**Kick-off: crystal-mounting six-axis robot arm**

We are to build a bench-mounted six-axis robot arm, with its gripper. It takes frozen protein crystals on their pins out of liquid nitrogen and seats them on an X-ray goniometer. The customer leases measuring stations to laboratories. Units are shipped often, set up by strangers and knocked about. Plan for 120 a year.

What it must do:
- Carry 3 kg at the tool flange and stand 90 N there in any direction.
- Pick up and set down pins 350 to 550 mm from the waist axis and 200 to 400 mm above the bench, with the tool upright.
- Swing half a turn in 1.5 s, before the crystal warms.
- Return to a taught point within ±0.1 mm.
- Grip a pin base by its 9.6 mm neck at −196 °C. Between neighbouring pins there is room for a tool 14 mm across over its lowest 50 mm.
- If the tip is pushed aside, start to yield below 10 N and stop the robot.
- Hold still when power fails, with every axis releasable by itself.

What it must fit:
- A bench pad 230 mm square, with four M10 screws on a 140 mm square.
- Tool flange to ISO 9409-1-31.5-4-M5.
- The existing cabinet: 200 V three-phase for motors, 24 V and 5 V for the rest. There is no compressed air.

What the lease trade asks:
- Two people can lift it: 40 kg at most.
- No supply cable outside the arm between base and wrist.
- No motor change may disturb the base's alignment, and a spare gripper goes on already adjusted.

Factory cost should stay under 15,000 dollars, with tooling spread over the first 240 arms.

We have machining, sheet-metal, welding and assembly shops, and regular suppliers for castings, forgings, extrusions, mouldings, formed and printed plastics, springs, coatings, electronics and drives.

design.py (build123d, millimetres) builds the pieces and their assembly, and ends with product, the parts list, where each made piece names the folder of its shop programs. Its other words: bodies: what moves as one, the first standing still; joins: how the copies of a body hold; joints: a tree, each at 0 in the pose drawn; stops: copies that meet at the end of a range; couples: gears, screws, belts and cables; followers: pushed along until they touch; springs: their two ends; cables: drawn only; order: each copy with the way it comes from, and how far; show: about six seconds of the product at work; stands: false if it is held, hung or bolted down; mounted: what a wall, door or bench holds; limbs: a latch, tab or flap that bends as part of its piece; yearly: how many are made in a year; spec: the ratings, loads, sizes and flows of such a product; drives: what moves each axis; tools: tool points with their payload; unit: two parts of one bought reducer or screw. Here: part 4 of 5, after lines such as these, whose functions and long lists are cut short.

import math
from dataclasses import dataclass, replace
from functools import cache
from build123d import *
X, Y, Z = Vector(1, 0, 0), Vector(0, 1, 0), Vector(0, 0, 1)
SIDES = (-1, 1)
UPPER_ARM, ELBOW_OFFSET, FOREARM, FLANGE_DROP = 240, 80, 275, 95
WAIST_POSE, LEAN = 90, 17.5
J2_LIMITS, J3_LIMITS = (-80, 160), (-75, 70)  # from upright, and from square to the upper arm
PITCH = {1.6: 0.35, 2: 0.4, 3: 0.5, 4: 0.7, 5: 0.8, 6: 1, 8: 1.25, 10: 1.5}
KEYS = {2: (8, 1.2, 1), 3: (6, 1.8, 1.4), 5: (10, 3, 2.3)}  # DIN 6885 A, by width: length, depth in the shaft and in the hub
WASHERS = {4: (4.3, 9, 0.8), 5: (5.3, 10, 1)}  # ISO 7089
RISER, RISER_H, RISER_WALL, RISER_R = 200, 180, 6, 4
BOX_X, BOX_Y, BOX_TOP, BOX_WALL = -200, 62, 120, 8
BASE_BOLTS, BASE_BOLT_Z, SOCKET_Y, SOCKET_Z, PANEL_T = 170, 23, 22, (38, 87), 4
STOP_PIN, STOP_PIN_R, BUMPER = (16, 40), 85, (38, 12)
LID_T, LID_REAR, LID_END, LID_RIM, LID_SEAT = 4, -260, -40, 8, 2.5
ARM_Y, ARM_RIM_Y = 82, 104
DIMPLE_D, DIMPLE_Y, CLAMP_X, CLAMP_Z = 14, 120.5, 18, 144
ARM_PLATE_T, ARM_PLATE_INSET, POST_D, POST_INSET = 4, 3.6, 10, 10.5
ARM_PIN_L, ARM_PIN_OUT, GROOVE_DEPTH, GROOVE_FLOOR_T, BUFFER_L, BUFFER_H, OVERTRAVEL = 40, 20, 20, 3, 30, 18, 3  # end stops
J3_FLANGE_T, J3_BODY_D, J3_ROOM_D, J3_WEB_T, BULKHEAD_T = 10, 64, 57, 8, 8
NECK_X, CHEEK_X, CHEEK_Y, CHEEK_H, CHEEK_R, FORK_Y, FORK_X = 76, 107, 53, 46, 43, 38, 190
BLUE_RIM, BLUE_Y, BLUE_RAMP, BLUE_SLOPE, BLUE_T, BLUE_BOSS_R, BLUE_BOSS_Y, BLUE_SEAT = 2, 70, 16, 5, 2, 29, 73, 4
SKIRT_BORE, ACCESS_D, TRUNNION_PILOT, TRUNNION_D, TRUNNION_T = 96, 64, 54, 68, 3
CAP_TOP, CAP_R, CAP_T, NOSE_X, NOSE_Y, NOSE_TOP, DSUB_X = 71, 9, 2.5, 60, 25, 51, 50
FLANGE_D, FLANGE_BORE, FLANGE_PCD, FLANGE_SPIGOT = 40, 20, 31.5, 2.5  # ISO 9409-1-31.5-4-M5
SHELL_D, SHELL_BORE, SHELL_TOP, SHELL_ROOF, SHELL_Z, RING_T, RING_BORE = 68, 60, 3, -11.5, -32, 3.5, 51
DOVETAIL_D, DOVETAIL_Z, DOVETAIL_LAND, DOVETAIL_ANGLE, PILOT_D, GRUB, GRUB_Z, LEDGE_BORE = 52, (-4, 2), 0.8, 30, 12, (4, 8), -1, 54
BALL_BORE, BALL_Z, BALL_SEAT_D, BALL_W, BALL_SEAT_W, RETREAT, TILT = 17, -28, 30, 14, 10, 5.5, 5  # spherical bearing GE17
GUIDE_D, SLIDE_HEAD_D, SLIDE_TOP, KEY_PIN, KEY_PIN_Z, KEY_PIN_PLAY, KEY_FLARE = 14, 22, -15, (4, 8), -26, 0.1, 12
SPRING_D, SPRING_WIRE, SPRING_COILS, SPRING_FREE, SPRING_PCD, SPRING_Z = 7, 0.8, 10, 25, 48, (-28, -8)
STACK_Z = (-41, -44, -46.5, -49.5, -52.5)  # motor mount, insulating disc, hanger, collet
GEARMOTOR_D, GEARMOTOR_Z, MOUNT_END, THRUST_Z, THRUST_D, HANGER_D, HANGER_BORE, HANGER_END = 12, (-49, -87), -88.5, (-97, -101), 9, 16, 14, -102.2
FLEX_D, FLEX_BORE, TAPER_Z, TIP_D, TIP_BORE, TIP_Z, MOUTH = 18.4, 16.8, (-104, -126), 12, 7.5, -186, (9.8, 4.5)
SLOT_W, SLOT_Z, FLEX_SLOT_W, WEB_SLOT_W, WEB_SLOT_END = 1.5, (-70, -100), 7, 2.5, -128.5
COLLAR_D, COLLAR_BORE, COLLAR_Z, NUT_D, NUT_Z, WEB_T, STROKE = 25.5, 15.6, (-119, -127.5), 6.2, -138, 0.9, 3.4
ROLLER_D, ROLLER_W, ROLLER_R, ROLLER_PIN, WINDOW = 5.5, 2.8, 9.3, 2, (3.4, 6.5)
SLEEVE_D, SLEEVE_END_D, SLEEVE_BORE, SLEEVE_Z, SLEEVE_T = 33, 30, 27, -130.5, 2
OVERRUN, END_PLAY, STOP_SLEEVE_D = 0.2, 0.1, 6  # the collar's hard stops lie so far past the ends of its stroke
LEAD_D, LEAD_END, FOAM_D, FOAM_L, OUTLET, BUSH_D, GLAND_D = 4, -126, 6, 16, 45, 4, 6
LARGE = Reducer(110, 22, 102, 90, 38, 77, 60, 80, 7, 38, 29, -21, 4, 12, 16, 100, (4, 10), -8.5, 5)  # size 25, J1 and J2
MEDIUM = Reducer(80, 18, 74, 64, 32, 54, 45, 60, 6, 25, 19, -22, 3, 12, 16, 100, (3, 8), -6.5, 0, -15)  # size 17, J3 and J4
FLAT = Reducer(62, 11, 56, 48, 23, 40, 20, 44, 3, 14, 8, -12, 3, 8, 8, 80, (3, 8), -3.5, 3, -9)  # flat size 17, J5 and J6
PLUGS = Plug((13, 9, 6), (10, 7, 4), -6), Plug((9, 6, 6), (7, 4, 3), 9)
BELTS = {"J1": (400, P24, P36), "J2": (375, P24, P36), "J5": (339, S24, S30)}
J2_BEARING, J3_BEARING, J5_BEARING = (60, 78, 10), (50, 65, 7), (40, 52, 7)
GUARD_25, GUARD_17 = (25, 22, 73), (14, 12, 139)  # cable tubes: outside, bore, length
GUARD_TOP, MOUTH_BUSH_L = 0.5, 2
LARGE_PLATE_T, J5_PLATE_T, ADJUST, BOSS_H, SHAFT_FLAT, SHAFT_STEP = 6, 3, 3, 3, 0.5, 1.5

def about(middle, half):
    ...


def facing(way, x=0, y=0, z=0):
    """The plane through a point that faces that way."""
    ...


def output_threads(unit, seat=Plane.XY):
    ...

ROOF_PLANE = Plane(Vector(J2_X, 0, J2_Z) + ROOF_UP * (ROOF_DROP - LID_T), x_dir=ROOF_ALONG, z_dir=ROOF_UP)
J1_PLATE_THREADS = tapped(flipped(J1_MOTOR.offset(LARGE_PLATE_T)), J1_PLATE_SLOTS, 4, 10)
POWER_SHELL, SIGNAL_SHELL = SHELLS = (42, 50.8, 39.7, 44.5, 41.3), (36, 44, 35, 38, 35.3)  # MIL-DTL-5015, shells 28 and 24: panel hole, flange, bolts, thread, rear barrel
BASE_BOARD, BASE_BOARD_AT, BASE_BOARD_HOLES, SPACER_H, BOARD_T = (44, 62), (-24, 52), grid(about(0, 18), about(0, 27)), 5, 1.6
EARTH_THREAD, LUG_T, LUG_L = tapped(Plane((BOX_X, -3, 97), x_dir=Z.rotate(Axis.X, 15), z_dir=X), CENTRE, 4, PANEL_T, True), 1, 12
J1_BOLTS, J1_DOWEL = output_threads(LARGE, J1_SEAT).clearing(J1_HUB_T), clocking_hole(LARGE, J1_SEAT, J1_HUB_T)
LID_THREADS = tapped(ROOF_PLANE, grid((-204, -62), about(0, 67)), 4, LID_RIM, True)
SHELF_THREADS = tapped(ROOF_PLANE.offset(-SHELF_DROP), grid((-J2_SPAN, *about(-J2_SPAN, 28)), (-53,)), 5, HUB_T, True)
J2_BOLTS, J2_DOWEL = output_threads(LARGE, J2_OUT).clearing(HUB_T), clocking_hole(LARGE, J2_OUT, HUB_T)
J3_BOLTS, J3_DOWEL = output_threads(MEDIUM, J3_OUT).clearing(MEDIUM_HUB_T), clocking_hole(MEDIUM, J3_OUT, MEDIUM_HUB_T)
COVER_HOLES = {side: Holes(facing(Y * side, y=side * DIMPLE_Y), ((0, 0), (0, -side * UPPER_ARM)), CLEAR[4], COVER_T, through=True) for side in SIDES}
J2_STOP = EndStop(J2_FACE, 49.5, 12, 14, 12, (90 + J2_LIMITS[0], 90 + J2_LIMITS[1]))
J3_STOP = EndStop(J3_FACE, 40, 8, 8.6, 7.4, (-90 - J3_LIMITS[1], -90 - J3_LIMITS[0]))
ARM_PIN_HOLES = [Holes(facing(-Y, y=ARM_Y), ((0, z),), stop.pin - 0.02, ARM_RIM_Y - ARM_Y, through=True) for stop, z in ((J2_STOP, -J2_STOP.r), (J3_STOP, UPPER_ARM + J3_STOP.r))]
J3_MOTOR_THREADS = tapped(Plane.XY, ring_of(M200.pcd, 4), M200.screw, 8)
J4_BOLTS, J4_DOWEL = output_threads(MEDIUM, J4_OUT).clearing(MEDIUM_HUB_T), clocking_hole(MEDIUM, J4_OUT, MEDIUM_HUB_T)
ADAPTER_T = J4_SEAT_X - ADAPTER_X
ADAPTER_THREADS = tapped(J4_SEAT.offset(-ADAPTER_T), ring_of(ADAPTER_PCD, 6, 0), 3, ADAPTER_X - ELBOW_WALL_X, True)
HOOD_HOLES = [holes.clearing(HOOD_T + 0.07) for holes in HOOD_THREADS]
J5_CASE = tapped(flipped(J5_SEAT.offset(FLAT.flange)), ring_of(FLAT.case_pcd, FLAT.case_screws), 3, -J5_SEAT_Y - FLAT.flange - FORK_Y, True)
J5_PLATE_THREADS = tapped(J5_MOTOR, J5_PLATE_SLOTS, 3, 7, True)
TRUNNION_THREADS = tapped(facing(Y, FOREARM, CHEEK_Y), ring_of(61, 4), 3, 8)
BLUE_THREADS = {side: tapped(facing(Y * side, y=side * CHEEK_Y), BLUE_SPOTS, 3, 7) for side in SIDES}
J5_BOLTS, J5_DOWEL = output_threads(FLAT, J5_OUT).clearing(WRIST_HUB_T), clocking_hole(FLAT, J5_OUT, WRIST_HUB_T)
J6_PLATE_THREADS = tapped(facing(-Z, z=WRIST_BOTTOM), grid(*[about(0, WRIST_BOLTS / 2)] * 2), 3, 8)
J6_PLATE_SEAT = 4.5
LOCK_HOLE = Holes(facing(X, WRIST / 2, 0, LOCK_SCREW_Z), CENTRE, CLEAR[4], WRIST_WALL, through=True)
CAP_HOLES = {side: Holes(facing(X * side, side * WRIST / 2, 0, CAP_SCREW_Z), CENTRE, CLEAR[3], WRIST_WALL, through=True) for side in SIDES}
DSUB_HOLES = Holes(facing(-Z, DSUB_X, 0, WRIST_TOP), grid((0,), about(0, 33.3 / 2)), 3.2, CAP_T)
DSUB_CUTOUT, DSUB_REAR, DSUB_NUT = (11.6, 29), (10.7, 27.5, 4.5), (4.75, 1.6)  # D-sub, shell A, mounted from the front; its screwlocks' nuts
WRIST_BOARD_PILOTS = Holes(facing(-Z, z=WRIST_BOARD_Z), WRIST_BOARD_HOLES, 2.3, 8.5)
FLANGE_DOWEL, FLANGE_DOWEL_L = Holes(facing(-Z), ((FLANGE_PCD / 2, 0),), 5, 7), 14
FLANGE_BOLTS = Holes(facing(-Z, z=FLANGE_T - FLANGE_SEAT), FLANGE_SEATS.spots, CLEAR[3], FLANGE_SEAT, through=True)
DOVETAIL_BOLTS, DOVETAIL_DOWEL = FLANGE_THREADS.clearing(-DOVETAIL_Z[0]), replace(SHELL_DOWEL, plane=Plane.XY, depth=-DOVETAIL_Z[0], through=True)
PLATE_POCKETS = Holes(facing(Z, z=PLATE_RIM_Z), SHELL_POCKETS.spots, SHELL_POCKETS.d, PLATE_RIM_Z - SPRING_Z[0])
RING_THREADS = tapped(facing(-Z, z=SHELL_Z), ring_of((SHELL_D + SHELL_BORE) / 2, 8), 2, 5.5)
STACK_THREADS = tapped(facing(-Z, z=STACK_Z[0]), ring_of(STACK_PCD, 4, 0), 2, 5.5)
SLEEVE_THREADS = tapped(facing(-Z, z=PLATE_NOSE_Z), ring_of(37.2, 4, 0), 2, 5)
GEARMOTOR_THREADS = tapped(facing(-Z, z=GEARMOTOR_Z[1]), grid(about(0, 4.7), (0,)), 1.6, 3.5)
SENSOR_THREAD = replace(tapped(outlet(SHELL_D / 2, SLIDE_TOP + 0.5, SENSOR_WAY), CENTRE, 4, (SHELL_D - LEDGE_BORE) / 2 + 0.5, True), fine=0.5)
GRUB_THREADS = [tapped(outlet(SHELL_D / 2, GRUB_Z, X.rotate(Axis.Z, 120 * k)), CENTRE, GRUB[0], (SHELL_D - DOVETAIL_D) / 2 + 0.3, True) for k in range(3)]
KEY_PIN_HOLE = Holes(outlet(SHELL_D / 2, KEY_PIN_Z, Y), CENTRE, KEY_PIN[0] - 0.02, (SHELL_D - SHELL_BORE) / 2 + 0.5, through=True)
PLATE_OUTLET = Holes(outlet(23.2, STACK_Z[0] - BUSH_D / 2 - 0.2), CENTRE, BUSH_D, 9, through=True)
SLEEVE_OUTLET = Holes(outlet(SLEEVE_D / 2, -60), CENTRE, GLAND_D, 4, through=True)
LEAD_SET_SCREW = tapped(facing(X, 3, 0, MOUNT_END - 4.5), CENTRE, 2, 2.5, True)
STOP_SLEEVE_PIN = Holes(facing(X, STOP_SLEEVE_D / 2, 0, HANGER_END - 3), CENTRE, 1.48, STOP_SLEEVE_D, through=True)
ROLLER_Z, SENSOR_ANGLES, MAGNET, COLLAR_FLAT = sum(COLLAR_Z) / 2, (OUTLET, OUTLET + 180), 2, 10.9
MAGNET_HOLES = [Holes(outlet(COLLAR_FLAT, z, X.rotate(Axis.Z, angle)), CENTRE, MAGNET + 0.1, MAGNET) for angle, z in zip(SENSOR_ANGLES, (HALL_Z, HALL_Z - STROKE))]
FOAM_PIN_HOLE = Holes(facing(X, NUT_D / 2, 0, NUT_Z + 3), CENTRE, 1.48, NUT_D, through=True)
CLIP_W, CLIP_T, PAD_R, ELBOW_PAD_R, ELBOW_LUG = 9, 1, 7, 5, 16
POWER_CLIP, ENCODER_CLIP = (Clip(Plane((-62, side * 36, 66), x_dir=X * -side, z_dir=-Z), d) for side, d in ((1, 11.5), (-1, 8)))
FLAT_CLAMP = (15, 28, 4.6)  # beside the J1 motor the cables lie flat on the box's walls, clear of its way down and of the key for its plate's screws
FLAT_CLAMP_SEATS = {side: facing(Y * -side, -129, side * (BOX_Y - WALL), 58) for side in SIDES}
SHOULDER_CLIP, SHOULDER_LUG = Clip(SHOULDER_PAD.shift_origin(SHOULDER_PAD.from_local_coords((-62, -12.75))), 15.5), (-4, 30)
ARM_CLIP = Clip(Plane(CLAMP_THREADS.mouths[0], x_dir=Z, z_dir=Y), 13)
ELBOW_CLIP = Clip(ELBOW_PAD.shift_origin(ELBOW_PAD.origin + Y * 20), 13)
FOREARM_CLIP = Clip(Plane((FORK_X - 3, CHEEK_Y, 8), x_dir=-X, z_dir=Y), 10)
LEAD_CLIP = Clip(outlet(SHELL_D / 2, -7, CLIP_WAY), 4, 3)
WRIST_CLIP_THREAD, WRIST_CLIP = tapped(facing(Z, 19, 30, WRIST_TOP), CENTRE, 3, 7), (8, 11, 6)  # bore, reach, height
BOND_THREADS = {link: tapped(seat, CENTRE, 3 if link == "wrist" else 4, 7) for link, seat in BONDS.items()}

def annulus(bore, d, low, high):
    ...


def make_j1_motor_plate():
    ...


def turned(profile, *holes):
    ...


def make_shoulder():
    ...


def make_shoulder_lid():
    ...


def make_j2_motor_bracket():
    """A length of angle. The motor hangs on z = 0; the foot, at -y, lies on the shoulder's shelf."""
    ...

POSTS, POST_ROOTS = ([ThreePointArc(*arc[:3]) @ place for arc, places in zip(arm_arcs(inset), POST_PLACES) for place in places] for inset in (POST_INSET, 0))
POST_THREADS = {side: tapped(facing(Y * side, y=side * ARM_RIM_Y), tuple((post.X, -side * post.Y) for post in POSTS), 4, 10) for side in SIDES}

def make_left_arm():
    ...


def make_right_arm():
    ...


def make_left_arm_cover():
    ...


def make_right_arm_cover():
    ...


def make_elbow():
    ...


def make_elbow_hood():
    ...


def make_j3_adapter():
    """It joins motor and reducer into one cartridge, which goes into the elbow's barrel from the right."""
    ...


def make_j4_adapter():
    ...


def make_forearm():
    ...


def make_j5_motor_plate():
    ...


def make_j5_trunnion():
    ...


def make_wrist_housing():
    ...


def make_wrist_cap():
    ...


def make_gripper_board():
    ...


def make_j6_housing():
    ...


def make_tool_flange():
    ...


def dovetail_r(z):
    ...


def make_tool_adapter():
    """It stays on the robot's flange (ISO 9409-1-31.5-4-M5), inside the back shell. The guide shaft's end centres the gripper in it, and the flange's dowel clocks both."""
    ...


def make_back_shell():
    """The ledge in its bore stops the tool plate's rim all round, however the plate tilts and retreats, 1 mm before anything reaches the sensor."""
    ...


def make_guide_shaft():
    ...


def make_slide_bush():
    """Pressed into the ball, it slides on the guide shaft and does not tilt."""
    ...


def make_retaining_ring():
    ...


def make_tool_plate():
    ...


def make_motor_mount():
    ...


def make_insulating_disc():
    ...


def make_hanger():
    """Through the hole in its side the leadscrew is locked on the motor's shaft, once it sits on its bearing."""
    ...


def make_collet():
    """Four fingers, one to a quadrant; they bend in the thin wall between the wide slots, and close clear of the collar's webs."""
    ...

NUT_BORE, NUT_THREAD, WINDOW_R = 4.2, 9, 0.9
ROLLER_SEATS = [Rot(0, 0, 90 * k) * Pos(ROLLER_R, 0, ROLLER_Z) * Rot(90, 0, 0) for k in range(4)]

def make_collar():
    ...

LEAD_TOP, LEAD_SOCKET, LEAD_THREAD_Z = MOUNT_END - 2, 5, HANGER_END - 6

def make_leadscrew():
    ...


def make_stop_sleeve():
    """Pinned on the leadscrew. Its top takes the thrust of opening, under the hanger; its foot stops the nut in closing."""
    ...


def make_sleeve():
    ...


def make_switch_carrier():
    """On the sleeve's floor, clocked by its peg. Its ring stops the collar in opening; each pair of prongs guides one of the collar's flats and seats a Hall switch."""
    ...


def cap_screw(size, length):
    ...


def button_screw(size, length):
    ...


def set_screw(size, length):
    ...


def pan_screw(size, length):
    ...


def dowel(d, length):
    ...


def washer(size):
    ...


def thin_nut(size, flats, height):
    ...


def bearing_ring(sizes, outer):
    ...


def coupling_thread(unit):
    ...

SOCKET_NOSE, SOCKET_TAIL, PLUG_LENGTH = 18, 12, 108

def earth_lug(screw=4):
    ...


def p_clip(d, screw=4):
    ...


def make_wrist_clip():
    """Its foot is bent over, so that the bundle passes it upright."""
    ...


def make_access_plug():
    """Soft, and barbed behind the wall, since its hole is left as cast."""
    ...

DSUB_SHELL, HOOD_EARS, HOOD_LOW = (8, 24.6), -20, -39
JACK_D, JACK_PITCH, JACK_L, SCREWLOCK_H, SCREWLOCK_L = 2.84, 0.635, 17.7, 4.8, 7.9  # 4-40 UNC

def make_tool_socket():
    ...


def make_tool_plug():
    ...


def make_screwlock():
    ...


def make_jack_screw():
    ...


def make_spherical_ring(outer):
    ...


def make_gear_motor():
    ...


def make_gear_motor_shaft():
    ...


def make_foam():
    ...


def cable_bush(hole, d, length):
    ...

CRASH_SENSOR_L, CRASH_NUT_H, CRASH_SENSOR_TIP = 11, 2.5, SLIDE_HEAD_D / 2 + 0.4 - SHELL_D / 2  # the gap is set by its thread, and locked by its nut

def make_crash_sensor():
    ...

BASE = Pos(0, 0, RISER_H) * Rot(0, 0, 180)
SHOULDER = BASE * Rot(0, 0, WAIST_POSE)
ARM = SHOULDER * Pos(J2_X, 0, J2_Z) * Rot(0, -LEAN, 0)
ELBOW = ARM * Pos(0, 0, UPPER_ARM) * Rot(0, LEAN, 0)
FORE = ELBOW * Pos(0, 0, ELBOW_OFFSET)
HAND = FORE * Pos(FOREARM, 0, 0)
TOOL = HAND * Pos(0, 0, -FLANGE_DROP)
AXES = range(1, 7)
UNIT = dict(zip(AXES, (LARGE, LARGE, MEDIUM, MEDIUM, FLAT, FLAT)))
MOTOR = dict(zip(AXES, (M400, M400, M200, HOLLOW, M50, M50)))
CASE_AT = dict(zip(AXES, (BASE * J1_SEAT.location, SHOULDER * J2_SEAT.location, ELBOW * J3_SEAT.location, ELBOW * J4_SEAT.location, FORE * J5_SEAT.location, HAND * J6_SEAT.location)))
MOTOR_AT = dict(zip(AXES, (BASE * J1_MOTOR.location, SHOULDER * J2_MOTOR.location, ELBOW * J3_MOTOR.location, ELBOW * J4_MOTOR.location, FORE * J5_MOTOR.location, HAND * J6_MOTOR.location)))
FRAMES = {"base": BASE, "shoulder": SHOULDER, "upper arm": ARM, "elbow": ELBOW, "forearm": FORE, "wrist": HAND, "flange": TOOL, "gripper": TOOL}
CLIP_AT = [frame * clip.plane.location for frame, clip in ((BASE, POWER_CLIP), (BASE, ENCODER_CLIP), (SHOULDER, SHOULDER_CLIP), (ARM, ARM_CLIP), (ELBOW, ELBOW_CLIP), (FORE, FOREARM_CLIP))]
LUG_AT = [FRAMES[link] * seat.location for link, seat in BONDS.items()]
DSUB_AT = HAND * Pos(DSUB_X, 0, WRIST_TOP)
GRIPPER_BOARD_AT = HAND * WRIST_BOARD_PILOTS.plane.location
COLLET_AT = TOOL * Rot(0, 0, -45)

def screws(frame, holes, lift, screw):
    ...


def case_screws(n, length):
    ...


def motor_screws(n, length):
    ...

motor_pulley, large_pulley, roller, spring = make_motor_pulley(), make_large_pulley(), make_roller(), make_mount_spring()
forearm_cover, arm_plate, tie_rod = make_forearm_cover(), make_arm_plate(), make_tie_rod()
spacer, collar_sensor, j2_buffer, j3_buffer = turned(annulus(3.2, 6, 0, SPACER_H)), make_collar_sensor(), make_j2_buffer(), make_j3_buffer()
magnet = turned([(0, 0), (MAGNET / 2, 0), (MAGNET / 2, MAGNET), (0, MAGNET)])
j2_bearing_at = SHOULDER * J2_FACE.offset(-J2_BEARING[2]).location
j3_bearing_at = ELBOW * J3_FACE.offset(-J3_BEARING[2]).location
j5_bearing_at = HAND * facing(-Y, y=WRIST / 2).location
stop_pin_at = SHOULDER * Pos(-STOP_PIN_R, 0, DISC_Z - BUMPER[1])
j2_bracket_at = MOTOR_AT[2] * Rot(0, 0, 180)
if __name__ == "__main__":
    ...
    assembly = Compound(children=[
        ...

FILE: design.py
        MOTOR_AT[1] * make_j1_motor_plate(),  # J1 motor plate-1
        *motor_screws(1, 14),  # J1 motor screw
        *screws(BASE, J1_PLATE_THREADS, LARGE_PLATE_T, washer(4)),  # J1 plate washer
        *screws(BASE, J1_PLATE_THREADS, LARGE_PLATE_T + WASHERS[4][2], cap_screw(4, 14)),  # J1 plate screw
        SHOULDER * make_shoulder(),  # Shoulder-1
        *screws(SHOULDER, J1_BOLTS, 0, cap_screw(4, 20)),  # J1 output bolt
        stop_pin_at * dowel(*STOP_PIN),  # Stop pin-1
        stop_pin_at * turned(annulus(STOP_PIN[0] - 0.4, BUMPER[0], 0, BUMPER[1])),  # Stop bumper-1
        CLIP_AT[2] * p_clip(SHOULDER_CLIP.d),  # Shoulder clip-1
        SHOULDER * make_shoulder_lid(),  # Shoulder lid-1
        *screws(SHOULDER, LID_THREADS, LID_SEAT, button_screw(4, 10)),  # Lid screw
        # J2 and the upper arm
        *case_screws(2, 30),  # J2 case screw
        j2_bracket_at * make_j2_motor_bracket(),  # J2 motor bracket-1
        *motor_screws(2, 14),  # J2 motor screw
        *screws(SHOULDER, SHELF_THREADS, LARGE_PLATE_T, washer(5)),  # J2 bracket washer
        *screws(SHOULDER, SHELF_THREADS, LARGE_PLATE_T + WASHERS[5][2], cap_screw(5, 14)),  # J2 bracket screw
        j2_bearing_at * bearing_ring(J2_BEARING, True),  # J2 bearing outer ring-1
        j2_bearing_at * bearing_ring(J2_BEARING, False),  # J2 bearing inner ring-1
        ARM * make_left_arm(),  # Left arm-1
        ARM * make_right_arm(),  # Right arm-1
        *screws(ARM, J2_BOLTS, 0, cap_screw(4, 16)),  # J2 output bolt
        *[ARM * Pos(0, y) * arm_plate for y in (-2 * ARM_RIM_Y - ARM_PLATE_T, 0)],  # Arm plate
        *[screw for side in SIDES for screw in screws(ARM, POST_THREADS[side], ARM_PLATE_T, button_screw(4, 12))],  # Arm plate screw
        *[ARM * facing(Y, z=z).location * tie_rod for z in (0, UPPER_ARM)],  # Tie rod
        *[ARM * seat * thin_nut(8, 13, 4) for side in SIDES for seat in COVER_HOLES[side].seats(ARM_RIM_Y + ARM_PLATE_T - DIMPLE_Y)],  # Tie nut
        ARM * ARM_PIN_HOLES[0].seats(ARM_PIN_OUT - ARM_PIN_L)[0] * dowel(J2_STOP.pin, ARM_PIN_L),  # J2 stop pin-1
        ARM * ARM_PIN_HOLES[1].seats(ARM_PIN_OUT - ARM_PIN_L)[0] * dowel(J3_STOP.pin, ARM_PIN_L),  # J3 stop pin-1
        *[SHOULDER * seat * j2_buffer for seat in J2_STOP.seats],  # J2 buffer
        *[ELBOW * seat * j3_buffer for seat in J3_STOP.seats],  # J3 buffer
        *[seat * p_clip(ARM_CLIP.d) for seat in CLIP_AT[3:5]],  # Arm clip
        ARM * make_left_arm_cover(),  # Left arm cover-1
        ARM * make_right_arm_cover(),  # Right arm cover-1
        *[screw for side in SIDES for screw in screws(ARM, COVER_HOLES[side], 0, pan_screw(4, 8))],  # Arm cover screw
        # J3 and the elbow
        *case_screws(3, 35),  # J3 case screw
        CASE_AT[3] * make_j3_adapter(),  # J3 adapter-1
        *screws(MOTOR_AT[3], J3_MOTOR_THREADS, J3_WEB_T, cap_screw(4, 14)),  # J3 motor screw
        j3_bearing_at * bearing_ring(J3_BEARING, True),  # J3 bearing outer ring-1
        j3_bearing_at * bearing_ring(J3_BEARING, False),  # J3 bearing inner ring-1
        ELBOW * make_elbow(),  # Elbow-1
        *screws(ARM, J3_BOLTS, 0, cap_screw(3, 12)),  # J3 output bolt
        ELBOW * make_elbow_hood(),  # Elbow hood-1
        *[screw for holes in HOOD_HOLES for screw in screws(ELBOW, holes, 0, button_screw(3, 10))],  # Hood screw
        # J4 and the forearm
        CASE_AT[4] * make_j4_adapter(),  # J4 adapter-1
        *screws(ELBOW, ADAPTER_THREADS, ADAPTER_T, cap_screw(3, 16)),  # Adapter screw
        *case_screws(4, 25),  # J4 case screw
        *motor_screws(4, 12),  # J4 motor screw
        FORE * make_forearm(),  # Forearm-1
        *screws(FORE, J4_BOLTS, 0, cap_screw(3, 12)),  # J4 output bolt
        FORE * facing(X, FORK_X).location * make_access_plug(),  # Access plug-1
        *[FORE * Rot(turn, 0, 0) * forearm_cover for turn in (180, 0)],  # Forearm cover
        *[screw for side in SIDES for screw in screws(FORE, BLUE_THREADS[side], BLUE_SEAT, button_screw(3, 10))],  # Forearm cover screw
        CLIP_AT[5] * p_clip(FOREARM_CLIP.d),  # Forearm clip-1
        *[seat * Pos(0, 0, CLIP_T) * cap_screw(4, 6) for seat in CLIP_AT],  # Clip screw
        *[seat * Pos(0, 0, LUG_T) * cap_screw(4, 6) for seat in LUG_AT[:-1]],  # Lug screw
        # J5 and the wrist
        *screws(FORE, J5_CASE, FLAT.flange, cap_screw(3, 16)),  # J5 case screw
        MOTOR_AT[5] * make_j5_motor_plate(),  # J5 motor plate-1
        *motor_screws(5, 8),  # J5 motor screw
        *screws(FORE, J5_PLATE_THREADS, J5_PLATE_T, button_screw(3, 10)),  # J5 plate screw
        FORE * TRUNNION_THREADS.plane.location * make_j5_trunnion(),  # J5 trunnion-1
        *screws(FORE, TRUNNION_THREADS, TRUNNION_T, button_screw(3, 10)),  # Trunnion screw
        j5_bearing_at * bearing_ring(J5_BEARING, True),  # J5 bearing outer ring-1
        j5_bearing_at * bearing_ring(J5_BEARING, False),  # J5 bearing inner ring-1
        HAND * make_wrist_housing(),  # Wrist housing-1

        *screws(HAND, J5_BOLTS, 0, cap_screw(3, 10)),  # J5 output bolt
        HAND * WRIST_CLIP_THREAD.plane.location * make_wrist_clip(),  # Wrist clip-1
        LUG_AT[-1] * earth_lug(3),  # Wrist lug-1
        *[*screws(HAND, WRIST_CLIP_THREAD, CLIP_T, cap_screw(3, 6)), *screws(HAND, BOND_THREADS["wrist"], LUG_T, cap_screw(3, 6))],  # Wrist harness screw
        HAND * make_wrist_cap(),  # Wrist cap-1
        *[screw for side in SIDES for screw in screws(HAND, CAP_HOLES[side], 0, pan_screw(2.9, 13))],  # Cap screw
        GRIPPER_BOARD_AT * make_gripper_board(),  # Gripper board-1
        *screws(HAND, WRIST_BOARD_PILOTS, BOARD_T, pan_screw(2.9, 9.5)),  # Gripper board screw
        DSUB_AT * make_tool_socket(),  # Tool socket-1
        *screws(HAND, DSUB_HOLES, 1, make_screwlock()),  # Screwlock
        *[HAND * Pos(spot + Z * CAP_T) * thin_nut(JACK_D, *DSUB_NUT) for spot in DSUB_HOLES.mouths],  # Screwlock nut
        DSUB_AT * make_tool_plug(),  # Tool plug-1
        *screws(HAND, DSUB_HOLES, -HOOD_EARS, make_jack_screw()),  # Jack screw
        # J6 and the flange
        HAND * make_j6_housing(),  # J6 housing-1
        *screws(HAND, J6_PLATE_THREADS, J6_PLATE_SEAT, cap_screw(3, 10)),  # J6 housing screw
        *screws(HAND, LOCK_HOLE, 0, button_screw(4, 12)),  # Lock screw
        *case_screws(6, 16),  # J6 case screw
        *motor_screws(6, 10),  # J6 motor screw
        TOOL * make_tool_flange(),  # Tool flange-1
        *screws(TOOL, FLANGE_BOLTS, 0, cap_screw(3, 10)),  # J6 output bolt
        # Collision mount
        TOOL * Pos(FLANGE_PCD / 2, 0, FLANGE_DOWEL.depth - FLANGE_DOWEL_L) * dowel(FLANGE_DOWEL.d, FLANGE_DOWEL_L),  # Flange dowel-1
        TOOL * make_tool_adapter(),  # Tool adapter-1
        *screws(TOOL, DOVETAIL_BOLTS, 0, cap_screw(5, 10)),  # Shell bolt
        TOOL * make_back_shell(),  # Back shell-1
        *[TOOL * holes.plane.offset(dovetail_r(GRUB_Z - 0.38 * GRUB[0]) + GRUB[1] - SHELL_D / 2).location * set_screw(*GRUB) for holes in GRUB_THREADS],  # Shell set screw
        TOOL * make_guide_shaft(),  # Guide shaft-1
        TOOL * KEY_PIN_HOLE.plane.offset(-KEY_PIN[1]).location * dowel(*KEY_PIN),  # Key pin-1
        TOOL * LEAD_CLIP.plane.location * p_clip(LEAD_CLIP.d, LEAD_CLIP.screw),  # Lead clip-1
        *screws(TOOL, LEAD_CLIP.thread, CLIP_T, cap_screw(3, 6)),  # Lead clip screw
        TOOL * make_slide_bush(),  # Slide bush-1
        *[TOOL * Pos(x, y, SPRING_Z[0]) * spring for x, y in PLATE_POCKETS.spots],  # Mount spring
        TOOL * Pos(0, 0, BALL_Z) * make_spherical_ring(False),  # Spherical inner ring-1
        TOOL * Pos(0, 0, BALL_Z) * make_spherical_ring(True),  # Spherical outer ring-1
        TOOL * make_tool_plate(),  # Tool plate-1
        TOOL * make_retaining_ring(),  # Retaining ring-1
        *screws(TOOL, RING_THREADS, RING_T, cap_screw(2, 8)),  # Ring screw
        TOOL * SENSOR_THREAD.plane.location * make_crash_sensor(),  # Collision sensor-1
        TOOL * SENSOR_THREAD.plane.location * thin_nut(SENSOR_THREAD.d, 7, CRASH_NUT_H),  # Sensor nut-1
        # Gripper
        TOOL * make_motor_mount(),  # Motor mount-1
        TOOL * make_gear_motor(),  # Gear motor-1
        TOOL * make_gear_motor_shaft(),  # Gear motor shaft-1
        *screws(TOOL, GEARMOTOR_THREADS, GEARMOTOR_Z[1] - MOUNT_END, cap_screw(1.6, 4)),  # Gear motor screw
        TOOL * make_leadscrew(),  # Leadscrew-1
        TOOL * LEAD_SET_SCREW.plane.offset(-0.2).location * set_screw(2, 2),  # Leadscrew set screw-1
        TOOL * make_stop_sleeve(),  # Stop sleeve-1
        TOOL * STOP_SLEEVE_PIN.plane.offset(-STOP_SLEEVE_D).location * dowel(1.5, STOP_SLEEVE_D),  # Stop sleeve pin-1
        TOOL * make_insulating_disc(),  # Insulating disc-1
        TOOL * make_hanger(),  # Hanger-1
        TOOL * turned(annulus(LEAD_D + 0.2, THRUST_D, THRUST_Z[1], THRUST_Z[1] + 2)),  # Thrust bearing seat washer-1
        TOOL * turned(annulus(LEAD_D + 0.02, THRUST_D - 0.2, THRUST_Z[1] + 2.02, THRUST_Z[0])),  # Thrust bearing shaft washer-1
        COLLET_AT * make_collet(),  # Collet-1
        *screws(TOOL, STACK_THREADS, STACK_Z[0] - STACK_Z[4], cap_screw(2, 16)),  # Collet screw
        TOOL * make_collar(),  # Collar-1
        *[TOOL * seat * roller for seat in ROLLER_SEATS],  # Roller
        *[TOOL * seat * Pos(0, 0, -5) * dowel(ROLLER_PIN, 10) for seat in ROLLER_SEATS],  # Roller pin
        TOOL * make_foam(),  # Nitrogen retainer-1
        TOOL * FOAM_PIN_HOLE.plane.offset(-NUT_D / 2 - 3).location * dowel(1.5, 6),  # Retainer pin-1
        TOOL * make_sleeve(),  # Sleeve-1
        TOOL * Rot(0, 0, OUTLET) * make_switch_carrier(),  # Switch carrier-1
        TOOL * SLEEVE_OUTLET.plane.location * cable_bush(3.9, GLAND_D, 3.2),  # Short cable bush-1
        TOOL * PLATE_OUTLET.plane.location * cable_bush(2.6, BUSH_D, 8),  # Long cable bush-1
        *screws(TOOL, SLEEVE_THREADS, SLEEVE_T, cap_screw(2, 6)),  # Sleeve screw
        *[TOOL * holes.plane.offset(-MAGNET).location * magnet for holes in MAGNET_HOLES],  # Collar magnet
        TOOL * Rot(0, 0, SENSOR_ANGLES[0]) * collar_sensor,  # Open sensor-1
        TOOL * Rot(0, 0, SENSOR_ANGLES[1]) * collar_sensor,  # Closed sensor-1
    ])


# ---------------------------------------------------------------- The product

def point(frame, x=0, y=0, z=0):
    return [round(v, 3) for v in (frame * Pos(x, y, z)).position]


def heading(frame, way):
    return [round(v, 5) for v in (frame * Pos(way)).position - frame.position]


def copies(name, *numbers):
    """copies("Pin", 4) are the first four; copies("Pin", 5, 8) the fifth to the eighth."""
    first, last = numbers if len(numbers) == 2 else (1, *numbers)
    return [f"{name}-{k}" for k in range(first, last + 1)]


def threads_of(holes, male=False):
    return [{"male": male, "d": holes.d, "pitch": PITCH[holes.d], "from": list(spot), "to": list(spot - holes.plane.z_dir * holes.depth)} for spot in holes.mouths]


def axial_thread(male, d, pitch, start, end):
    return {"male": male, "d": d, "pitch": pitch, "from": [0, 0, start], "to": [0, 0, end]}


WHITE, GREY, BLUE, BLACK = "#dde6ea paint", "#84919e paint", "#6b8bd0 plastic", "black anodised"
CAST, ALUMINIUM, SHEET_ALUMINIUM, STEEL, STAINLESS = "aluminium A356", "aluminium 6061-T6", "aluminium 5052-H32", "mild steel S235", "stainless steel 303"
MADE = {
    (ALUMINIUM, "aluminium"): ["Riser tube", "Riser top", "Riser foot", "Motor pulley", "Large pulley", "Wrist motor pulley", "Wrist pulley",
                               "Large guard flange", "Small guard flange", "Large guard tube", "Small guard tube", "J1 motor plate", "J2 motor bracket", "Arm plate",
                               "J3 adapter", "J4 adapter", "J5 trunnion", "Motor mount"],
    (CAST, GREY): ["Base"],
    (CAST, WHITE): ["Shoulder", "Left arm", "Right arm", "Elbow", "Forearm"],
    (ALUMINIUM, WHITE): ["Wrist housing"],
    (ALUMINIUM, BLACK): ["J6 housing", "Back shell", "Retaining ring", "Tool plate", "Sleeve", "Switch carrier"],
    (SHEET_ALUMINIUM, GREY): ["Floor cover", "Box cover", "Connector plate"],
    (STEEL, "zinc steel"): ["Stop block", "J5 motor plate"],
    (STAINLESS, "stainless steel"): ["Tie rod", "Tool flange", "Tool adapter", "Guide shaft", "Hanger", "Leadscrew"],
    ("stainless spring steel 301", "stainless steel"): ["Collet", "Roller"],
    ("phosphor bronze", "bronze"): ["Collar", "Slide bush", "Stop sleeve"],
    ("stainless steel 304", "stainless steel"): ["Mount spring"],
    ("TPU", "black rubber"): ["J2 buffer", "J3 buffer"],
    ("acetal (POM)", "grey plastic"): ["Tube bush"],
    ("phenolic laminate", "#6b4a2a plastic"): ["Insulating disc"],
    ("ABS", "#dde6ea plastic"): ["Left arm cover", "Right arm cover", "Shoulder lid", "Elbow hood"],
    ("ABS", BLUE): ["Forearm cover"],
    ("PA12", WHITE): ["Wrist cap"],
    ("FR4", "green"): ["Encoder board", "Gripper board"],
}
STANDARD = {
    "ISO4762 M8x35": ["Base bolt"], "ISO4762 M6x25": ["Tongue screw"], "ISO4762 M5x14": ["J1 motor screw", "J2 motor screw", "J2 bracket screw"], "ISO4762 M5x10": ["Shell bolt"],
    "ISO4762 M4x30": ["J1 case screw", "J2 case screw"], "ISO4762 M4x20": ["J1 output bolt"], "ISO4762 M4x16": ["J2 output bolt"], "ISO4762 M4x14": ["J1 plate screw", "J3 motor screw", "Earth bar screw"],
    "ISO4762 M4x12": ["J4 motor screw"], "ISO4762 M4x6": ["Clip screw", "Lug screw"], "ISO4762 M3x35": ["J3 case screw"], "ISO4762 M3x25": ["J4 case screw"],
    "ISO4762 M3x16": ["Adapter screw", "J5 case screw", "J6 case screw"], "ISO7089 M4": ["J1 plate washer"], "ISO7089 M5": ["J2 bracket washer"],
    "ISO4762 M3x12": ["J3 output bolt", "J4 output bolt"], "ISO4762 M3x10": ["J5 output bolt", "J6 output bolt", "J6 housing screw", "J6 motor screw"],
    "ISO4762 M3x8": ["J5 motor screw"], "ISO4762 M3x6": ["Socket screw", "Wrist harness screw", "Lead clip screw"], "ISO4762 M4x5": ["Earth screw"],
    "ISO4762 M2x16": ["Collet screw"], "ISO4762 M2x8": ["Ring screw"], "ISO4762 M2x6": ["Sleeve screw"],
    "ISO4762 M1.6x4": ["Gear motor screw"], "ISO7380 M4x12": ["Arm plate screw", "Lock screw"], "ISO7380 M4x10": ["Connector plate screw", "Stop block screw", "Lid screw"],
    "ISO7380 M4x8": ["Floor screw", "Box cover screw"], "ISO7380 M3x10": ["Forearm cover screw", "Hood screw", "J5 plate screw", "Trunnion screw"],
    "ISO7045 M4x8": ["Arm cover screw"], "ISO7045 M3x10": ["Encoder board screw"], "TAPPING 2.9x13": ["Cap screw"], "TAPPING 2.9x9.5": ["Gripper board screw"],
    "ISO4026 M4x8": ["Motor pulley screw", "Shell set screw"], "ISO4026 M4x6": ["Input pulley screw"], "ISO4026 M3x5": ["Wrist pulley screw"], "ISO4026 M3x3": ["Coupling screw"], "ISO4026 M2x2": ["Leadscrew set screw"],
    "ISO2338 6x16": ["Base dowel"], "ISO2338 5x14": ["Flange dowel"], "ISO2338 2x10": ["Roller pin"], "ISO2338 1.5x6": ["Retainer pin", "Stop sleeve pin"],
    "ISO2338 4x10": ["Large output dowel"], "ISO2338 4x8": ["Key pin"], "ISO2338 3x8": ["Small output dowel"], "ISO4035 M8": ["Tie nut"], "MAGNET 2x2": ["Collar magnet"],
}


def bought(name, material, finish, grams, **more):
    return {"bought": name, "material": material, "finish": finish, "grams": grams, **more}


def reducer_pieces(size, unit, name, grams):
    coupling = {"threads": threads_of(coupling_thread(unit))} if unit.set_screw_z else {}
    return {f"{size} circular spline": bought(name, "steel", "steel", round(0.27 * grams)), f"{size} output bearing": bought(name, "steel", "blackened steel", round(0.13 * grams)),
            f"{size} lip seal": bought(name, "rubber NBR", "black rubber", round(grams / 1200, 1)), f"{size} wave generator": bought(name, "steel", "steel", round(0.13 * grams), **coupling),
            f"{size} flexspline": bought(name, "steel", "steel", round(0.47 * grams), threads=threads_of(output_threads(unit)))}


def motor_pieces(size, name, grams, **stator):
    return {f"{size} stator": bought(name, "steel", "black paint", round(0.52 * grams), **stator), f"{size} rotor": bought(name, "steel", "steel", round(0.18 * grams)),
            f"{size} brake": bought(name, "steel", "dark grey paint", round(0.25 * grams)), f"{size} encoder": bought(name, "PBT-GF30", "#b0281e plastic", round(0.05 * grams))}


def bearing_pieces(axis, name, grams):
    return {f"{axis} bearing {ring} ring": bought(name, "steel", "steel", grams / 2) for ring in ("outer", "inner")}


def base_connector(name, shell, size, socket_grams, plug_grams):
    return {f"{name} socket": bought(f"MIL-DTL-5015 box receptacle, {size}", "aluminium", "#3b4030 paint", socket_grams, threads=[axial_thread(True, shell[3], 1.41, SOCKET_NOSE, 5)]),
            f"{name} plug": bought(f"MIL-DTL-5015 straight plug with cable clamp, {size}", "aluminium", "#3b4030 paint", plug_grams, threads=[axial_thread(False, shell[3], 1.41, 7, SOCKET_NOSE)])}


GEAR_MOTOR, THRUST_BEARING, SPHERICAL = "DC gear motor 12 mm, 24 V 1.5 W, 64:1", "thrust ball bearing F4-9M", "spherical plain bearing GE17E"
PIECES = {
    **{name: {"folder": name.lower().replace(" ", "_"), "material": material, "finish": finish} for (material, finish), names in MADE.items() for name in names},
    **{name: {"bought": standard} for standard, names in STANDARD.items() for name in names},
    **reducer_pieces("Large", LARGE, "strain wave reducer size 25, 100:1, hollow shaft, with crossed roller bearing and seal", 2100),
    **reducer_pieces("Medium", MEDIUM, "strain wave reducer size 17, 100:1, hollow shaft, with crossed roller bearing and seal", 1000),
    **reducer_pieces("Flat", FLAT, "flat strain wave reducer size 17, 80:1, with crossed roller bearing and seal", 390),
    **motor_pieces("Large", "flat AC servo motor 200 V 400 W, 1.27 N m, with 24 V brake and absolute encoder", 1900),
    **motor_pieces("J3", "hollow-shaft AC servo motor 200 V 200 W, 0.64 N m, with 24 V brake and absolute encoder", 1100, threads=threads_of(J3_MOTOR_THREADS)),
    **motor_pieces("J4", "hollow-shaft AC servo motor 200 V 150 W, 0.48 N m, with 24 V brake and absolute encoder", 1000),
    **motor_pieces("Small", "AC servo motor 200 V 50 W, 0.16 N m, with 24 V brake and absolute encoder", 480),
    **bearing_pieces("J2", "sealed ball bearing 6812-2RS", 100), **bearing_pieces("J3", "sealed ball bearing 6810-2RS", 52), **bearing_pieces("J5", "sealed ball bearing 6808-2RS", 34),
    **{f"{axis} belt": bought(f"HTD timing belt {length}-{small.pitch}M", "rubber CR", "black rubber", round(length * small.pitch / 140)) for axis, (length, small, _) in BELTS.items()},
    "Motor plug": bought("keyed 6-pole crimp plug, 3 mm pitch, 250 V 8.5 A", "PA6", "white plastic", 2),
    "Encoder plug": bought("keyed 6-pole crimp plug, 2 mm pitch, 50 V 1 A", "PA6", "black plastic", 1),
    **base_connector("Power", POWER_SHELL, "shell 28, insert 28-12, 26 contacts, 250 V 13 A", 70, 165),
    **base_connector("Base", SIGNAL_SHELL, "shell 24, insert 24-28, 24 contacts", 55, 130),
    **{f"{size} key": bought(f"parallel key DIN 6885 A {width} x {width} x {KEYS[width][0]}", "steel", "steel", grams) for size, width, grams in (("Large", 5, 1.8), ("Wrist pulley", 3, 0.4), ("Small", 2, 0.2))},
    "Board spacer": bought("nylon spacer 3.2 x 6 x 5", "PA6", "white plastic", 0.2),
    "Backup battery": bought("primary cell ER14250 3.6 V in a self-adhesive holder with lead", "ABS", "black plastic", 14),
    "Stop pin": bought("hardened dowel pin ISO 8734, 16 x 40", "hardened steel", "steel", 62),
    **{f"{axis} stop pin": bought(f"hardened dowel pin ISO 8734, {stop.pin} x {ARM_PIN_L}", "hardened steel", "steel", grams) for axis, stop, grams in (("J2", J2_STOP, 35), ("J3", J3_STOP, 16))},
    "Stop bumper": bought("urethane bumper sleeve 16 x 38 x 12, 90 Shore A", "TPU", "black rubber", 13),
    "Earth lug": bought("toothed crimp ring terminal M4, 1.5 mm2", "copper", "tin", 0.6),
    "Earth bar": bought("tinned brass earth bar 8 x 8 x 84, 9 screw terminals to 4 mm2", "brass", "tin", 38),
    "Earth bar washer": bought("serrated lock washer DIN 6798 A 4.3", "steel", "zinc steel", 0.15),
    "Flat clamp": bought("self-adhesive flat cable clamp for 28 x 4.6", "PA6", "grey plastic", 1.2),
    "Wrist lug": bought("toothed crimp ring terminal M3, 1.5 mm2", "copper", "tin", 0.5),
    **{f"{name} clip": bought(f"rubber-lined P-clip for {clip.d:g} mm", "steel", "zinc steel", round(1 + 0.25 * clip.d, 1))
       for name, clip in (("Power", POWER_CLIP), ("Encoder", ENCODER_CLIP), ("Shoulder", SHOULDER_CLIP), ("Arm", ARM_CLIP), ("Forearm", FOREARM_CLIP), ("Lead", LEAD_CLIP))},
    "Wrist clip": bought("rubber-lined P-clip for 8 mm, upright", "steel", "zinc steel", 2),
    **{f"{size} mouth bush": bought(f"nylon cable bush {hole} x {d} x {MOUTH_BUSH_L + 1}, flanged", "PA6", "black plastic", round(d / 40, 1)) for size, (d, hole, _) in (("Large", GUARD_25), ("Small", GUARD_17))},
    "Tail bush": bought("nylon tube end bush 19 x 22 x 9, flanged, with a rounded mouth", "PA6", "black plastic", 1.1),
    "Short cable bush": bought("silicone strain relief bush for a 4 mm lead in a 6 mm hole", "silicone", "black rubber", 0.1),
    "Long cable bush": bought("silicone cable bush for a 4 mm hole, 8 long", "silicone", "black rubber", 0.1),
    "Access plug": bought("blanking plug for a 64 mm hole", "TPE", "#dde6ea plastic", 9),
    "Tool socket": bought("D-sub 15 socket, 5 A", "steel", "zinc steel", 11),
    "Screwlock": bought("D-sub screwlock 4-40 UNC", "brass", "nickel", 0.8, threads=[axial_thread(True, JACK_D, JACK_PITCH, 0, -SCREWLOCK_L), axial_thread(False, JACK_D, JACK_PITCH, SCREWLOCK_H, 0.5)]),
    "Screwlock nut": bought("small-pattern nut 4-40 UNC", "brass", "nickel", 0.2, threads=[axial_thread(False, JACK_D, JACK_PITCH, 0, DSUB_NUT[1])]),
    "Jack screw": bought("D-sub thumb screw 4-40 UNC", "steel", "nickel", 3, threads=[axial_thread(True, JACK_D, JACK_PITCH, 5 - JACK_L, -JACK_L)]),
    "Tool plug": bought("D-sub 15 plug in a metal hood", "zinc", "chrome", 55),
    "Spherical inner ring": bought(SPHERICAL, "steel", "steel", 20), "Spherical outer ring": bought(SPHERICAL, "steel", "blackened steel", 21),
    "Gear motor": bought(GEAR_MOTOR, "steel", "steel", 19, threads=threads_of(GEARMOTOR_THREADS)), "Gear motor shaft": bought(GEAR_MOTOR, "steel", "steel", 0.3),
    "Thrust bearing seat washer": bought(THRUST_BEARING, "stainless steel", "steel", 0.7), "Thrust bearing shaft washer": bought(THRUST_BEARING, "stainless steel", "steel", 0.7),
    "Nitrogen retainer": bought("open-cell copper foam plug 6 x 16", "copper", "copper", 0.6),
    "Collision sensor": bought("all-metal inductive sensor M4 x 0.5, range 1 mm, 24 V, normally closed", "stainless steel", "black plastic", 5,
                               threads=[axial_thread(True, SENSOR_THREAD.d, SENSOR_THREAD.fine, CRASH_NUT_H + 0.5, CRASH_SENSOR_TIP)]),
    "Sensor nut": bought("lock nut M4 x 0.5, 7 across flats", "stainless steel", "stainless steel", 0.4, threads=[axial_thread(False, SENSOR_THREAD.d, SENSOR_THREAD.fine, 0, CRASH_NUT_H)]),
    # Each sees 120 mT at its end of the stroke, 100 with all the play against it, and none at the other end. It comes on 1.1 mm before that end; the controller runs on for 0.35 s and brakes
    **{f"{end} sensor": bought("potted programmable Hall switch 5 x 2.2 x 12, 24 V, set to switch over 60 mT", "PBT-GF30", "black plastic", 0.5) for end in ("Open", "Closed")},
}
for name in ("Ring screw", "Sleeve screw", "Collet screw", "Roller pin", "Retainer pin", "Stop sleeve pin", "Lock screw", "Hood screw", "Forearm cover screw", "Arm cover screw"):
    PIECES[name]["finish"] = "stainless steel"
PIECES["Leadscrew"]["threads"] = [axial_thread(True, LEAD_D, PITCH[LEAD_D], LEAD_END, LEAD_THREAD_Z)]
PIECES["Collar"]["threads"] = [axial_thread(False, LEAD_D, PITCH[LEAD_D], COLLAR_Z[0], COLLAR_Z[0] - NUT_THREAD)]

UNIT_COPY = {n: (size, 2 - n % 2) for n, size in zip(AXES, ("Large", "Large", "Medium", "Medium", "Flat", "Flat"))}
MOTOR_COPY = {1: ("Large", 1), 2: ("Large", 2), 3: ("J3", 1), 4: ("J4", 1), 5: ("Small", 1), 6: ("Small", 2)}
MOTOR_PULLEY = {**{n: [f"Motor pulley-{n}", f"Motor pulley screw-{n}"] for n in (1, 2)}, 5: ["Wrist motor pulley-1", "Wrist pulley screw-1"]}
INPUT_PULLEY = {**{n: [f"Large pulley-{n}", f"Input pulley screw-{n}"] for n in (1, 2)}, 5: ["Wrist pulley-1", "Wrist pulley screw-2"]}
MOTOR_KEY, INPUT_KEY = {1: "Large key-1", 2: "Large key-2", 5: "Small key-1", 6: "Small key-2"}, {1: "Large key-3", 2: "Large key-4", 5: "Wrist pulley key-1"}
OUTPUT_DOWEL = dict(zip(AXES, (*copies("Large output dowel", 2), *copies("Small output dowel", 4))))
OUTPUT_LINK = dict(zip(AXES, ("Shoulder-1", "Right arm-1", "Right arm-1", "Forearm-1", "Wrist housing-1", "Tool flange-1")))
COLLAR_SENSORS, ARM_PINS = ["Open sensor-1", "Closed sensor-1"], ["J2 stop pin-1", "J3 stop pin-1"]
LINKS = ("base", "shoulder", "upper arm", "elbow", "forearm", "wrist", "flange")
CARRIER = {**dict(zip(AXES, LINKS)), 3: "elbow"}  # the link that holds each drive; that of J3 rides in the link that it turns


def unit_parts(n, *parts):
    return [f"{UNIT_COPY[n][0]} {part}-{UNIT_COPY[n][1]}" for part in parts or ("circular spline", "output bearing", "lip seal", "flexspline", "wave generator")]


def motor_parts(n, *parts):
    return [f"{MOTOR_COPY[n][0]} {part}-{MOTOR_COPY[n][1]}" for part in parts or ("stator", "rotor", "brake", "encoder")]


def plugs(n):
    return [f"Motor plug-{n}", f"Encoder plug-{n}"]


def case_set(n):
    return copies(f"J{n} case screw", UNIT[n].case_screws)


def output_set(n):
    return copies(f"J{n} output bolt", UNIT[n].out_screws)


def carried(n):
    """What of axis n stays with the link that holds its drive."""
    return [*unit_parts(n, "circular spline", "output bearing", "lip seal"), *motor_parts(n, "stator", "brake", "encoder"), *plugs(n),
            *case_set(n), *copies(f"J{n} motor screw", 4), *([f"J{n} belt-1"] if n in MOTOR_PULLEY else [])]


def driven(n):
    return [*unit_parts(n, "flexspline"), OUTPUT_DOWEL[n], *output_set(n)]


def anchor(k, clip):
    """The clip and the earth lug of moving link k, with their screws."""
    return [clip, f"Earth lug-{k + 1}", f"Clip screw-{k + 2}", f"Lug screw-{k}"]


ANCHORS = {k: anchor(k, clip) for k, clip in enumerate(("Shoulder clip-1", "Arm clip-1", "Arm clip-2", "Forearm clip-1"), 1)}
ANCHORS[5] = ["Wrist clip-1", "Wrist lug-1", *copies("Wrist harness screw", 2)]


BODIES = {
    "base": ["Base-1"],
    "shoulder": ["Shoulder-1", *driven(1), *carried(2), "Stop pin-1", "Stop bumper-1", "Shoulder lid-1", *copies("Lid screw", 4), "Large guard flange-1", "Large guard tube-1", "Large mouth bush-1", "Tail bush-1",
                 "J2 motor bracket-1", *copies("J2 bracket screw", 3), *copies("J2 bracket washer", 3), "J2 bearing outer ring-1", *copies("J2 buffer", 2), *ANCHORS[1]],
    "upper arm": ["Right arm-1", "Left arm-1", *driven(2), *driven(3), "J2 bearing inner ring-1", "J3 bearing inner ring-1", *copies("Arm plate", 2), *copies("Arm plate screw", 2 * len(POSTS)),
                  *copies("Tie rod", 2), *copies("Tie nut", 4), *ARM_PINS, "Left arm cover-1", "Right arm cover-1", *copies("Arm cover screw", 4), *ANCHORS[2]],
    "elbow": ["Elbow-1", *carried(3), "J3 adapter-1", *carried(4), "Tube bush-1", "J3 bearing outer ring-1", *copies("J3 buffer", 2), "Elbow hood-1", *copies("Hood screw", 6),
              "J4 adapter-1", *copies("Adapter screw", 6), *ANCHORS[3]],
    "forearm": ["Forearm-1", *driven(4), *carried(5), "Small guard flange-1", "Small guard tube-1", "Small mouth bush-1", "Access plug-1", *copies("Forearm cover", 2), *copies("Forearm cover screw", 8),
                "J5 motor plate-1", *copies("J5 plate screw", 4), "J5 trunnion-1", *copies("Trunnion screw", 4), "J5 bearing inner ring-1", *ANCHORS[4]],
    "wrist": ["Wrist housing-1", *driven(5), *carried(6), "J5 bearing outer ring-1", "Wrist cap-1", *copies("Cap screw", 2), "Gripper board-1", *copies("Gripper board screw", 2),
              "Tool socket-1", *copies("Screwlock", 2), *copies("Screwlock nut", 2), "Tool plug-1", *copies("Jack screw", 2), "J6 housing-1", *copies("J6 housing screw", 4), "Lock screw-1", *ANCHORS[5]],
    "flange": ["Tool flange-1", *driven(6), "Flange dowel-1", "Tool adapter-1", "Back shell-1", *copies("Shell bolt", 4), *copies("Shell set screw", 3), "Guide shaft-1", *copies("Mount spring", 6), "Retaining ring-1",
               *copies("Ring screw", 8), "Collision sensor-1", "Sensor nut-1", "Key pin-1", "Lead clip-1", "Lead clip screw-1"],
    "ball": ["Spherical inner ring-1", "Slide bush-1"],
    "gripper": ["Tool plate-1", "Spherical outer ring-1", "Motor mount-1", "Gear motor-1", *copies("Gear motor screw", 2), "Insulating disc-1", "Hanger-1",
                "Thrust bearing seat washer-1", "Collet-1", *copies("Collet screw", 4), "Sleeve-1", "Switch carrier-1", "Short cable bush-1", "Long cable bush-1", *copies("Sleeve screw", 4), *COLLAR_SENSORS],
    "leadscrew": ["Leadscrew-1", "Gear motor shaft-1", "Leadscrew set screw-1", "Thrust bearing shaft washer-1", "Stop sleeve-1", "Stop sleeve pin-1"],
    "collar": ["Collar-1", *copies("Roller", 4), *copies("Roller pin", 4), "Nitrogen retainer-1", "Retainer pin-1", *copies("Collar magnet", 2)],
    **{f"J{n} rotor": [*motor_parts(n, "rotor"), *MOTOR_PULLEY[n], MOTOR_KEY[n]] for n in MOTOR_PULLEY},
    **{f"J{n} input": [*unit_parts(n, "wave generator"), *INPUT_PULLEY[n], INPUT_KEY[n]] for n in INPUT_PULLEY},
    **{f"J{n} input": [*unit_parts(n, "wave generator"), *motor_parts(n, "rotor"), f"Coupling screw-{k}", *([MOTOR_KEY[n]] if n in MOTOR_KEY else [])] for k, n in enumerate((3, 4, 6), 1)},
}

WRIST_POSE, GRIP_TURNS, COLLAR_TRAVEL = 90, 360 * STROKE / PITCH[LEAD_D], [-OVERRUN, STROKE + OVERRUN]
RANGES = {1: about(-WAIST_POSE, 160), 2: [end + LEAN for end in J2_LIMITS], 3: [end - LEAN for end in J3_LIMITS], 4: (-160, 160), 5: about(-WRIST_POSE, 120), 6: (-360, 360)}
AXIS_WAY = {1: heading(BASE, Z), 2: heading(ARM, Y), 3: heading(ARM, Y), 4: heading(FORE, X), 5: heading(FORE, Y), 6: heading(HAND, -Z)}
# Rated and peak torque (N m) are the lesser of the reducer's and the motor's through belt and reducer at 70%; at these speeds no motor passes its 5000 rpm.
RATINGS = {1: (87, 204, 200), 2: (87, 204, 200), 3: (31, 70, 255), 4: (31, 70, 300), 5: (11, 29, 300), 6: (8.9, 26, 324)}


def hinge(name, on, moves, frame, way, **more):
    return {"name": name, "type": "hinge", "on": on, "moves": moves, "at": point(frame), "axis": way, **more}


JOINTS = [
    *[hinge(f"J{n}", LINKS[n - 1], LINKS[n], CASE_AT[n], AXIS_WAY[n], range=list(RANGES[n])) for n in AXES],
    *[hinge(f"J{n} input", CARRIER[n], f"J{n} input", CASE_AT[n], AXIS_WAY[n]) for n in AXES],
    *[hinge(f"J{n} rotor", CARRIER[n], f"J{n} rotor", MOTOR_AT[n], AXIS_WAY[n]) for n in MOTOR_PULLEY],
    {"name": "retreat", "type": "slide", "on": "flange", "moves": "ball", "at": point(TOOL, z=BALL_Z), "axis": heading(TOOL, Z), "range": [0, RETREAT]},
    {"name": "mount", "type": "ball", "on": "ball", "moves": "gripper", "at": point(TOOL, z=BALL_Z), "axis": heading(TOOL, Z),
     "range": {"tilt": [-TILT, TILT], "lean": [-TILT, TILT], "turn": [-1, 1]}, "after": {"retreat": RETREAT / 2}},
    hinge("grip", "gripper", "leadscrew", TOOL * Pos(0, 0, THRUST_Z[0]), heading(TOOL, -Z), range=[GRIP_TURNS * end / STROKE for end in COLLAR_TRAVEL]),
    {"name": "collar", "type": "slide", "on": "gripper", "moves": "collar", "at": point(TOOL, z=ROLLER_Z), "axis": heading(TOOL, Z), "range": COLLAR_TRAVEL},
]

def finger(k):
    """Finger k + 1 lies under roller k + 1, in one quadrant of the collet."""
    out = X.rotate(Axis.Z, 45 + 90 * k)
    corner = out * FLEX_D
    return {"name": f"finger {k + 1}", "of": "Collet-1", "box": [[min(0, corner.X), min(0, corner.Y), TIP_Z - 1], [max(0, corner.X), max(0, corner.Y), SLOT_Z[0] - 4]],
            "at": point(COLLET_AT, *(out * (FLEX_D / 2 - 1) + Z * (SLOT_Z[0] - 4))), "axis": heading(COLLET_AT, Z.cross(out)), "range": [0, 0.51]}


# ---------------------------------------------------------------- Harness

def on(body, *corners):
    return [(body, (FRAMES[body] * Pos(corner)).position) for corner in corners]


def lead(d, corners, finish="black rubber"):
    """A cable through corners, which are rounded at a little over three diameters."""
    ways = [(b - a).normalized() for (_, a), (_, b) in zip(corners, corners[1:])]
    through = [(*corners[0], ways[0])]
    for (body, corner), before, after in zip(corners[1:], ways, ways[1:]):
        reach = 3.15 * d * math.tan(math.radians(before.get_angle(after)) / 2)
        through += [(body, corner - before * reach, before), (body, corner + after * reach, after)] if reach > 0.4 else [(body, corner, (before + after).normalized())]
    through.append((*corners[-1], ways[-1]))
    return {"d": d, "finish": finish, "through": [[body, [round(v, 2) for v in spot], [round(v, 4) for v in way]] for body, spot, way in through]}


def loom(across, *runs):
    """The bundle, run by run: each corner with its run and the two ways in which the cables lie side by side there."""
    corners = [(k, *corner) for k, run in enumerate(runs) for corner in run]
    ways = [(b[2] - a[2]).normalized() for a, b in zip(corners, corners[1:])]
    sides = [across, ways[0].cross(across)]
    laid = [(*corners[0], *sides)]
    for corner, before, after in zip(corners[1:], ways, [*ways[1:], ways[-1]]):
        mitre = (before + after).normalized()
        laid.append((*corner, *(side - before * (side.dot(mitre) / before.dot(mitre)) for side in sides)))
        sides = [side - mitre * (2 * side.dot(mitre)) for side in sides]
    return laid


# The bundle twists in the tubes of J1 and J4, in the trunnion of J5, and beside the rods in the journals of J2 and J3.
# Each run ends in a clip, and a motor's leads leave the bundle only after the clip of the link that holds it.
# A loop in the shoulder's barrel gives the length that winds on J2's rod as the arm swings forward
CLIP_END, LOOM_Y, LOOM_X = CLIP_W / 2 + 0.5, ARM_CLIP.at(0).Y, (-15.5, -13.5)
J2_LOOP = ((-30, 4, -50), (-16, 20, -34))  # along the roof, across it and out of it
WRIST_RING = WRIST_CLIP_THREAD.plane.origin - Y * WRIST_CLIP[1]
LOOM = loom(
    Vector(heading(SHOULDER, X)),
    on("base", (0, 0, 80)) + on("shoulder", (0, 0, 150), (0, 0, 174), SHOULDER_CLIP.at(-62.7), SHOULDER_CLIP.at(CLIP_END)),
    on("shoulder", SHOULDER_CLIP.at(32), *map(ROOF_PLANE.from_local_coords, J2_LOOP))
    + on("upper arm", (LOOM_X[0], 58, 0), (LOOM_X[0], LOOM_Y, 0), (LOOM_X[0], LOOM_Y, 50), ARM_CLIP.at(-30), ARM_CLIP.at(30),
         (LOOM_X[1], LOOM_Y, UPPER_ARM - 30), (LOOM_X[1], LOOM_Y, UPPER_ARM), (LOOM_X[1], 72, UPPER_ARM))
    + on("elbow", (-14, 59, -2), (-42, 41, 8), ELBOW_CLIP.at(-21), ELBOW_CLIP.at(CLIP_END)),
    on("elbow", ELBOW_CLIP.at(30), (-100, -4, 42), (-100, 0, ELBOW_OFFSET), (-75, 0, ELBOW_OFFSET)) + on("forearm", (70, 0, 0), (90, 0, 0), FOREARM_CLIP.at(50), FOREARM_CLIP.at(-CLIP_END)),
    on("forearm", FOREARM_CLIP.at(-30), (FOREARM - 25, 60, 0), (FOREARM, 60, 0), (FOREARM, 45, 0)) + on("wrist", (3, 28, 1), WRIST_RING - Z * 20, WRIST_RING + Z * WRIST_CLIP[2]))
RUN_MIDDLES, RUNS = ((0, 0), (-0.2, -1.5), (1.6, -0.7), (1.3, 0.6)), {2: 1, 3: 2, 4: 2, 5: 3, 6: 4}
POWER_LANES = {2: (-0.3, 5.3), 3: (2.3, -5), 4: (-4.5, -2.1), 5: (-0.8, -2.8), 6: (2.5, 2.4)}
ENCODER_LANES = {2: (-4, 4.5), 3: (-3, -5.3), 4: (-4.1, 1.5), 5: (4.6, -2.3), 6: (1.9, -0.9)}
TOOL_LANE, EARTH_LANE = (-0.8, 0.9), (4.2, 0.2)
POWER_D, ENCODER_D, TOOL_D, EARTH_D = {1: 4.5, 2: 4.5, 3: 4, 4: 4, 5: 3.5, 6: 3.5}, 3, 3.5, 2
AISLE_LANES = {2: (-3, 1.7), 3: (0.8, 3.6), 4: (-2.1, -3.1), 5: (1.7, -3.6), 6: (3.8, 1.3), "tool": (0.5, -0.2), "earth": (-4.5, -1.3)}
WALL_RUN, WALL_TIERS = (-163, -99), {5: -11.4, 4: -7.4, "earth": -4.2, "tool": -1.2, 6: 2.5, 2: 6.7, 3: 11.2}
EARTH_CORE_D, EARTH_RISE_X, J1_PINS = 1.6, -169.5, (16, 24)
TIERS, PINS_X, HEADERS_X = (1, 5, 4, 6, 3, 2), BOX_X - PANEL_T + SOCKET_TAIL, BOX_X + SPACER_H + BOARD_T + 4.5


def lane(place, runs):
    """One cable's corners in the first so many runs."""
    return [(body, spot + u * (place[0] - RUN_MIDDLES[k][0]) + v * (place[1] - RUN_MIDDLES[k][1])) for k, body, spot, u, v in LOOM if k < runs]


def onward(corners, length):
    """The last corner moved straight on."""
    (_, before), (body, last) = corners[-2:]
    return [*corners[:-1], (body, last + (last - before).normalized() * length)]


def plug_end(n, k, straight):
    """Into plug k of motor n."""
    return [(CARRIER[n], (MOTOR_AT[n] * MOTOR[n].plugs[k] * Pos(0, 0, PLUGS[k].body[2] + z)).position) for z in (straight, 0)]


def up_the_arm(clip, tier, across, place, runs):
    """Past the J1 motor on one wall of the box, through the clip there, and along the bundle."""
    middle, up = clip.at(0) + Vector(0, *across), lane(place, runs)
    foot, wall = up[0][1], FLAT_CLAMP_SEATS[math.copysign(1, middle.Y)].offset(CLIP_T + FLAT_CLAMP[2] / 2).origin
    return [*on("base", *((x, wall.Y, wall.Z + tier) for x in WALL_RUN), *((middle.X + x, middle.Y, middle.Z) for x in (-12, 20))), ("base", Vector(foot.X, foot.Y, RISER_H + middle.Z)), *up[1:]]


def from_pins(across):
    """From the power socket's contacts."""
    return on("base", *((x, SOCKET_Y + 2 * across[0], SOCKET_Z[0] + 2 * across[1]) for x in (PINS_X, PINS_X + 12)))
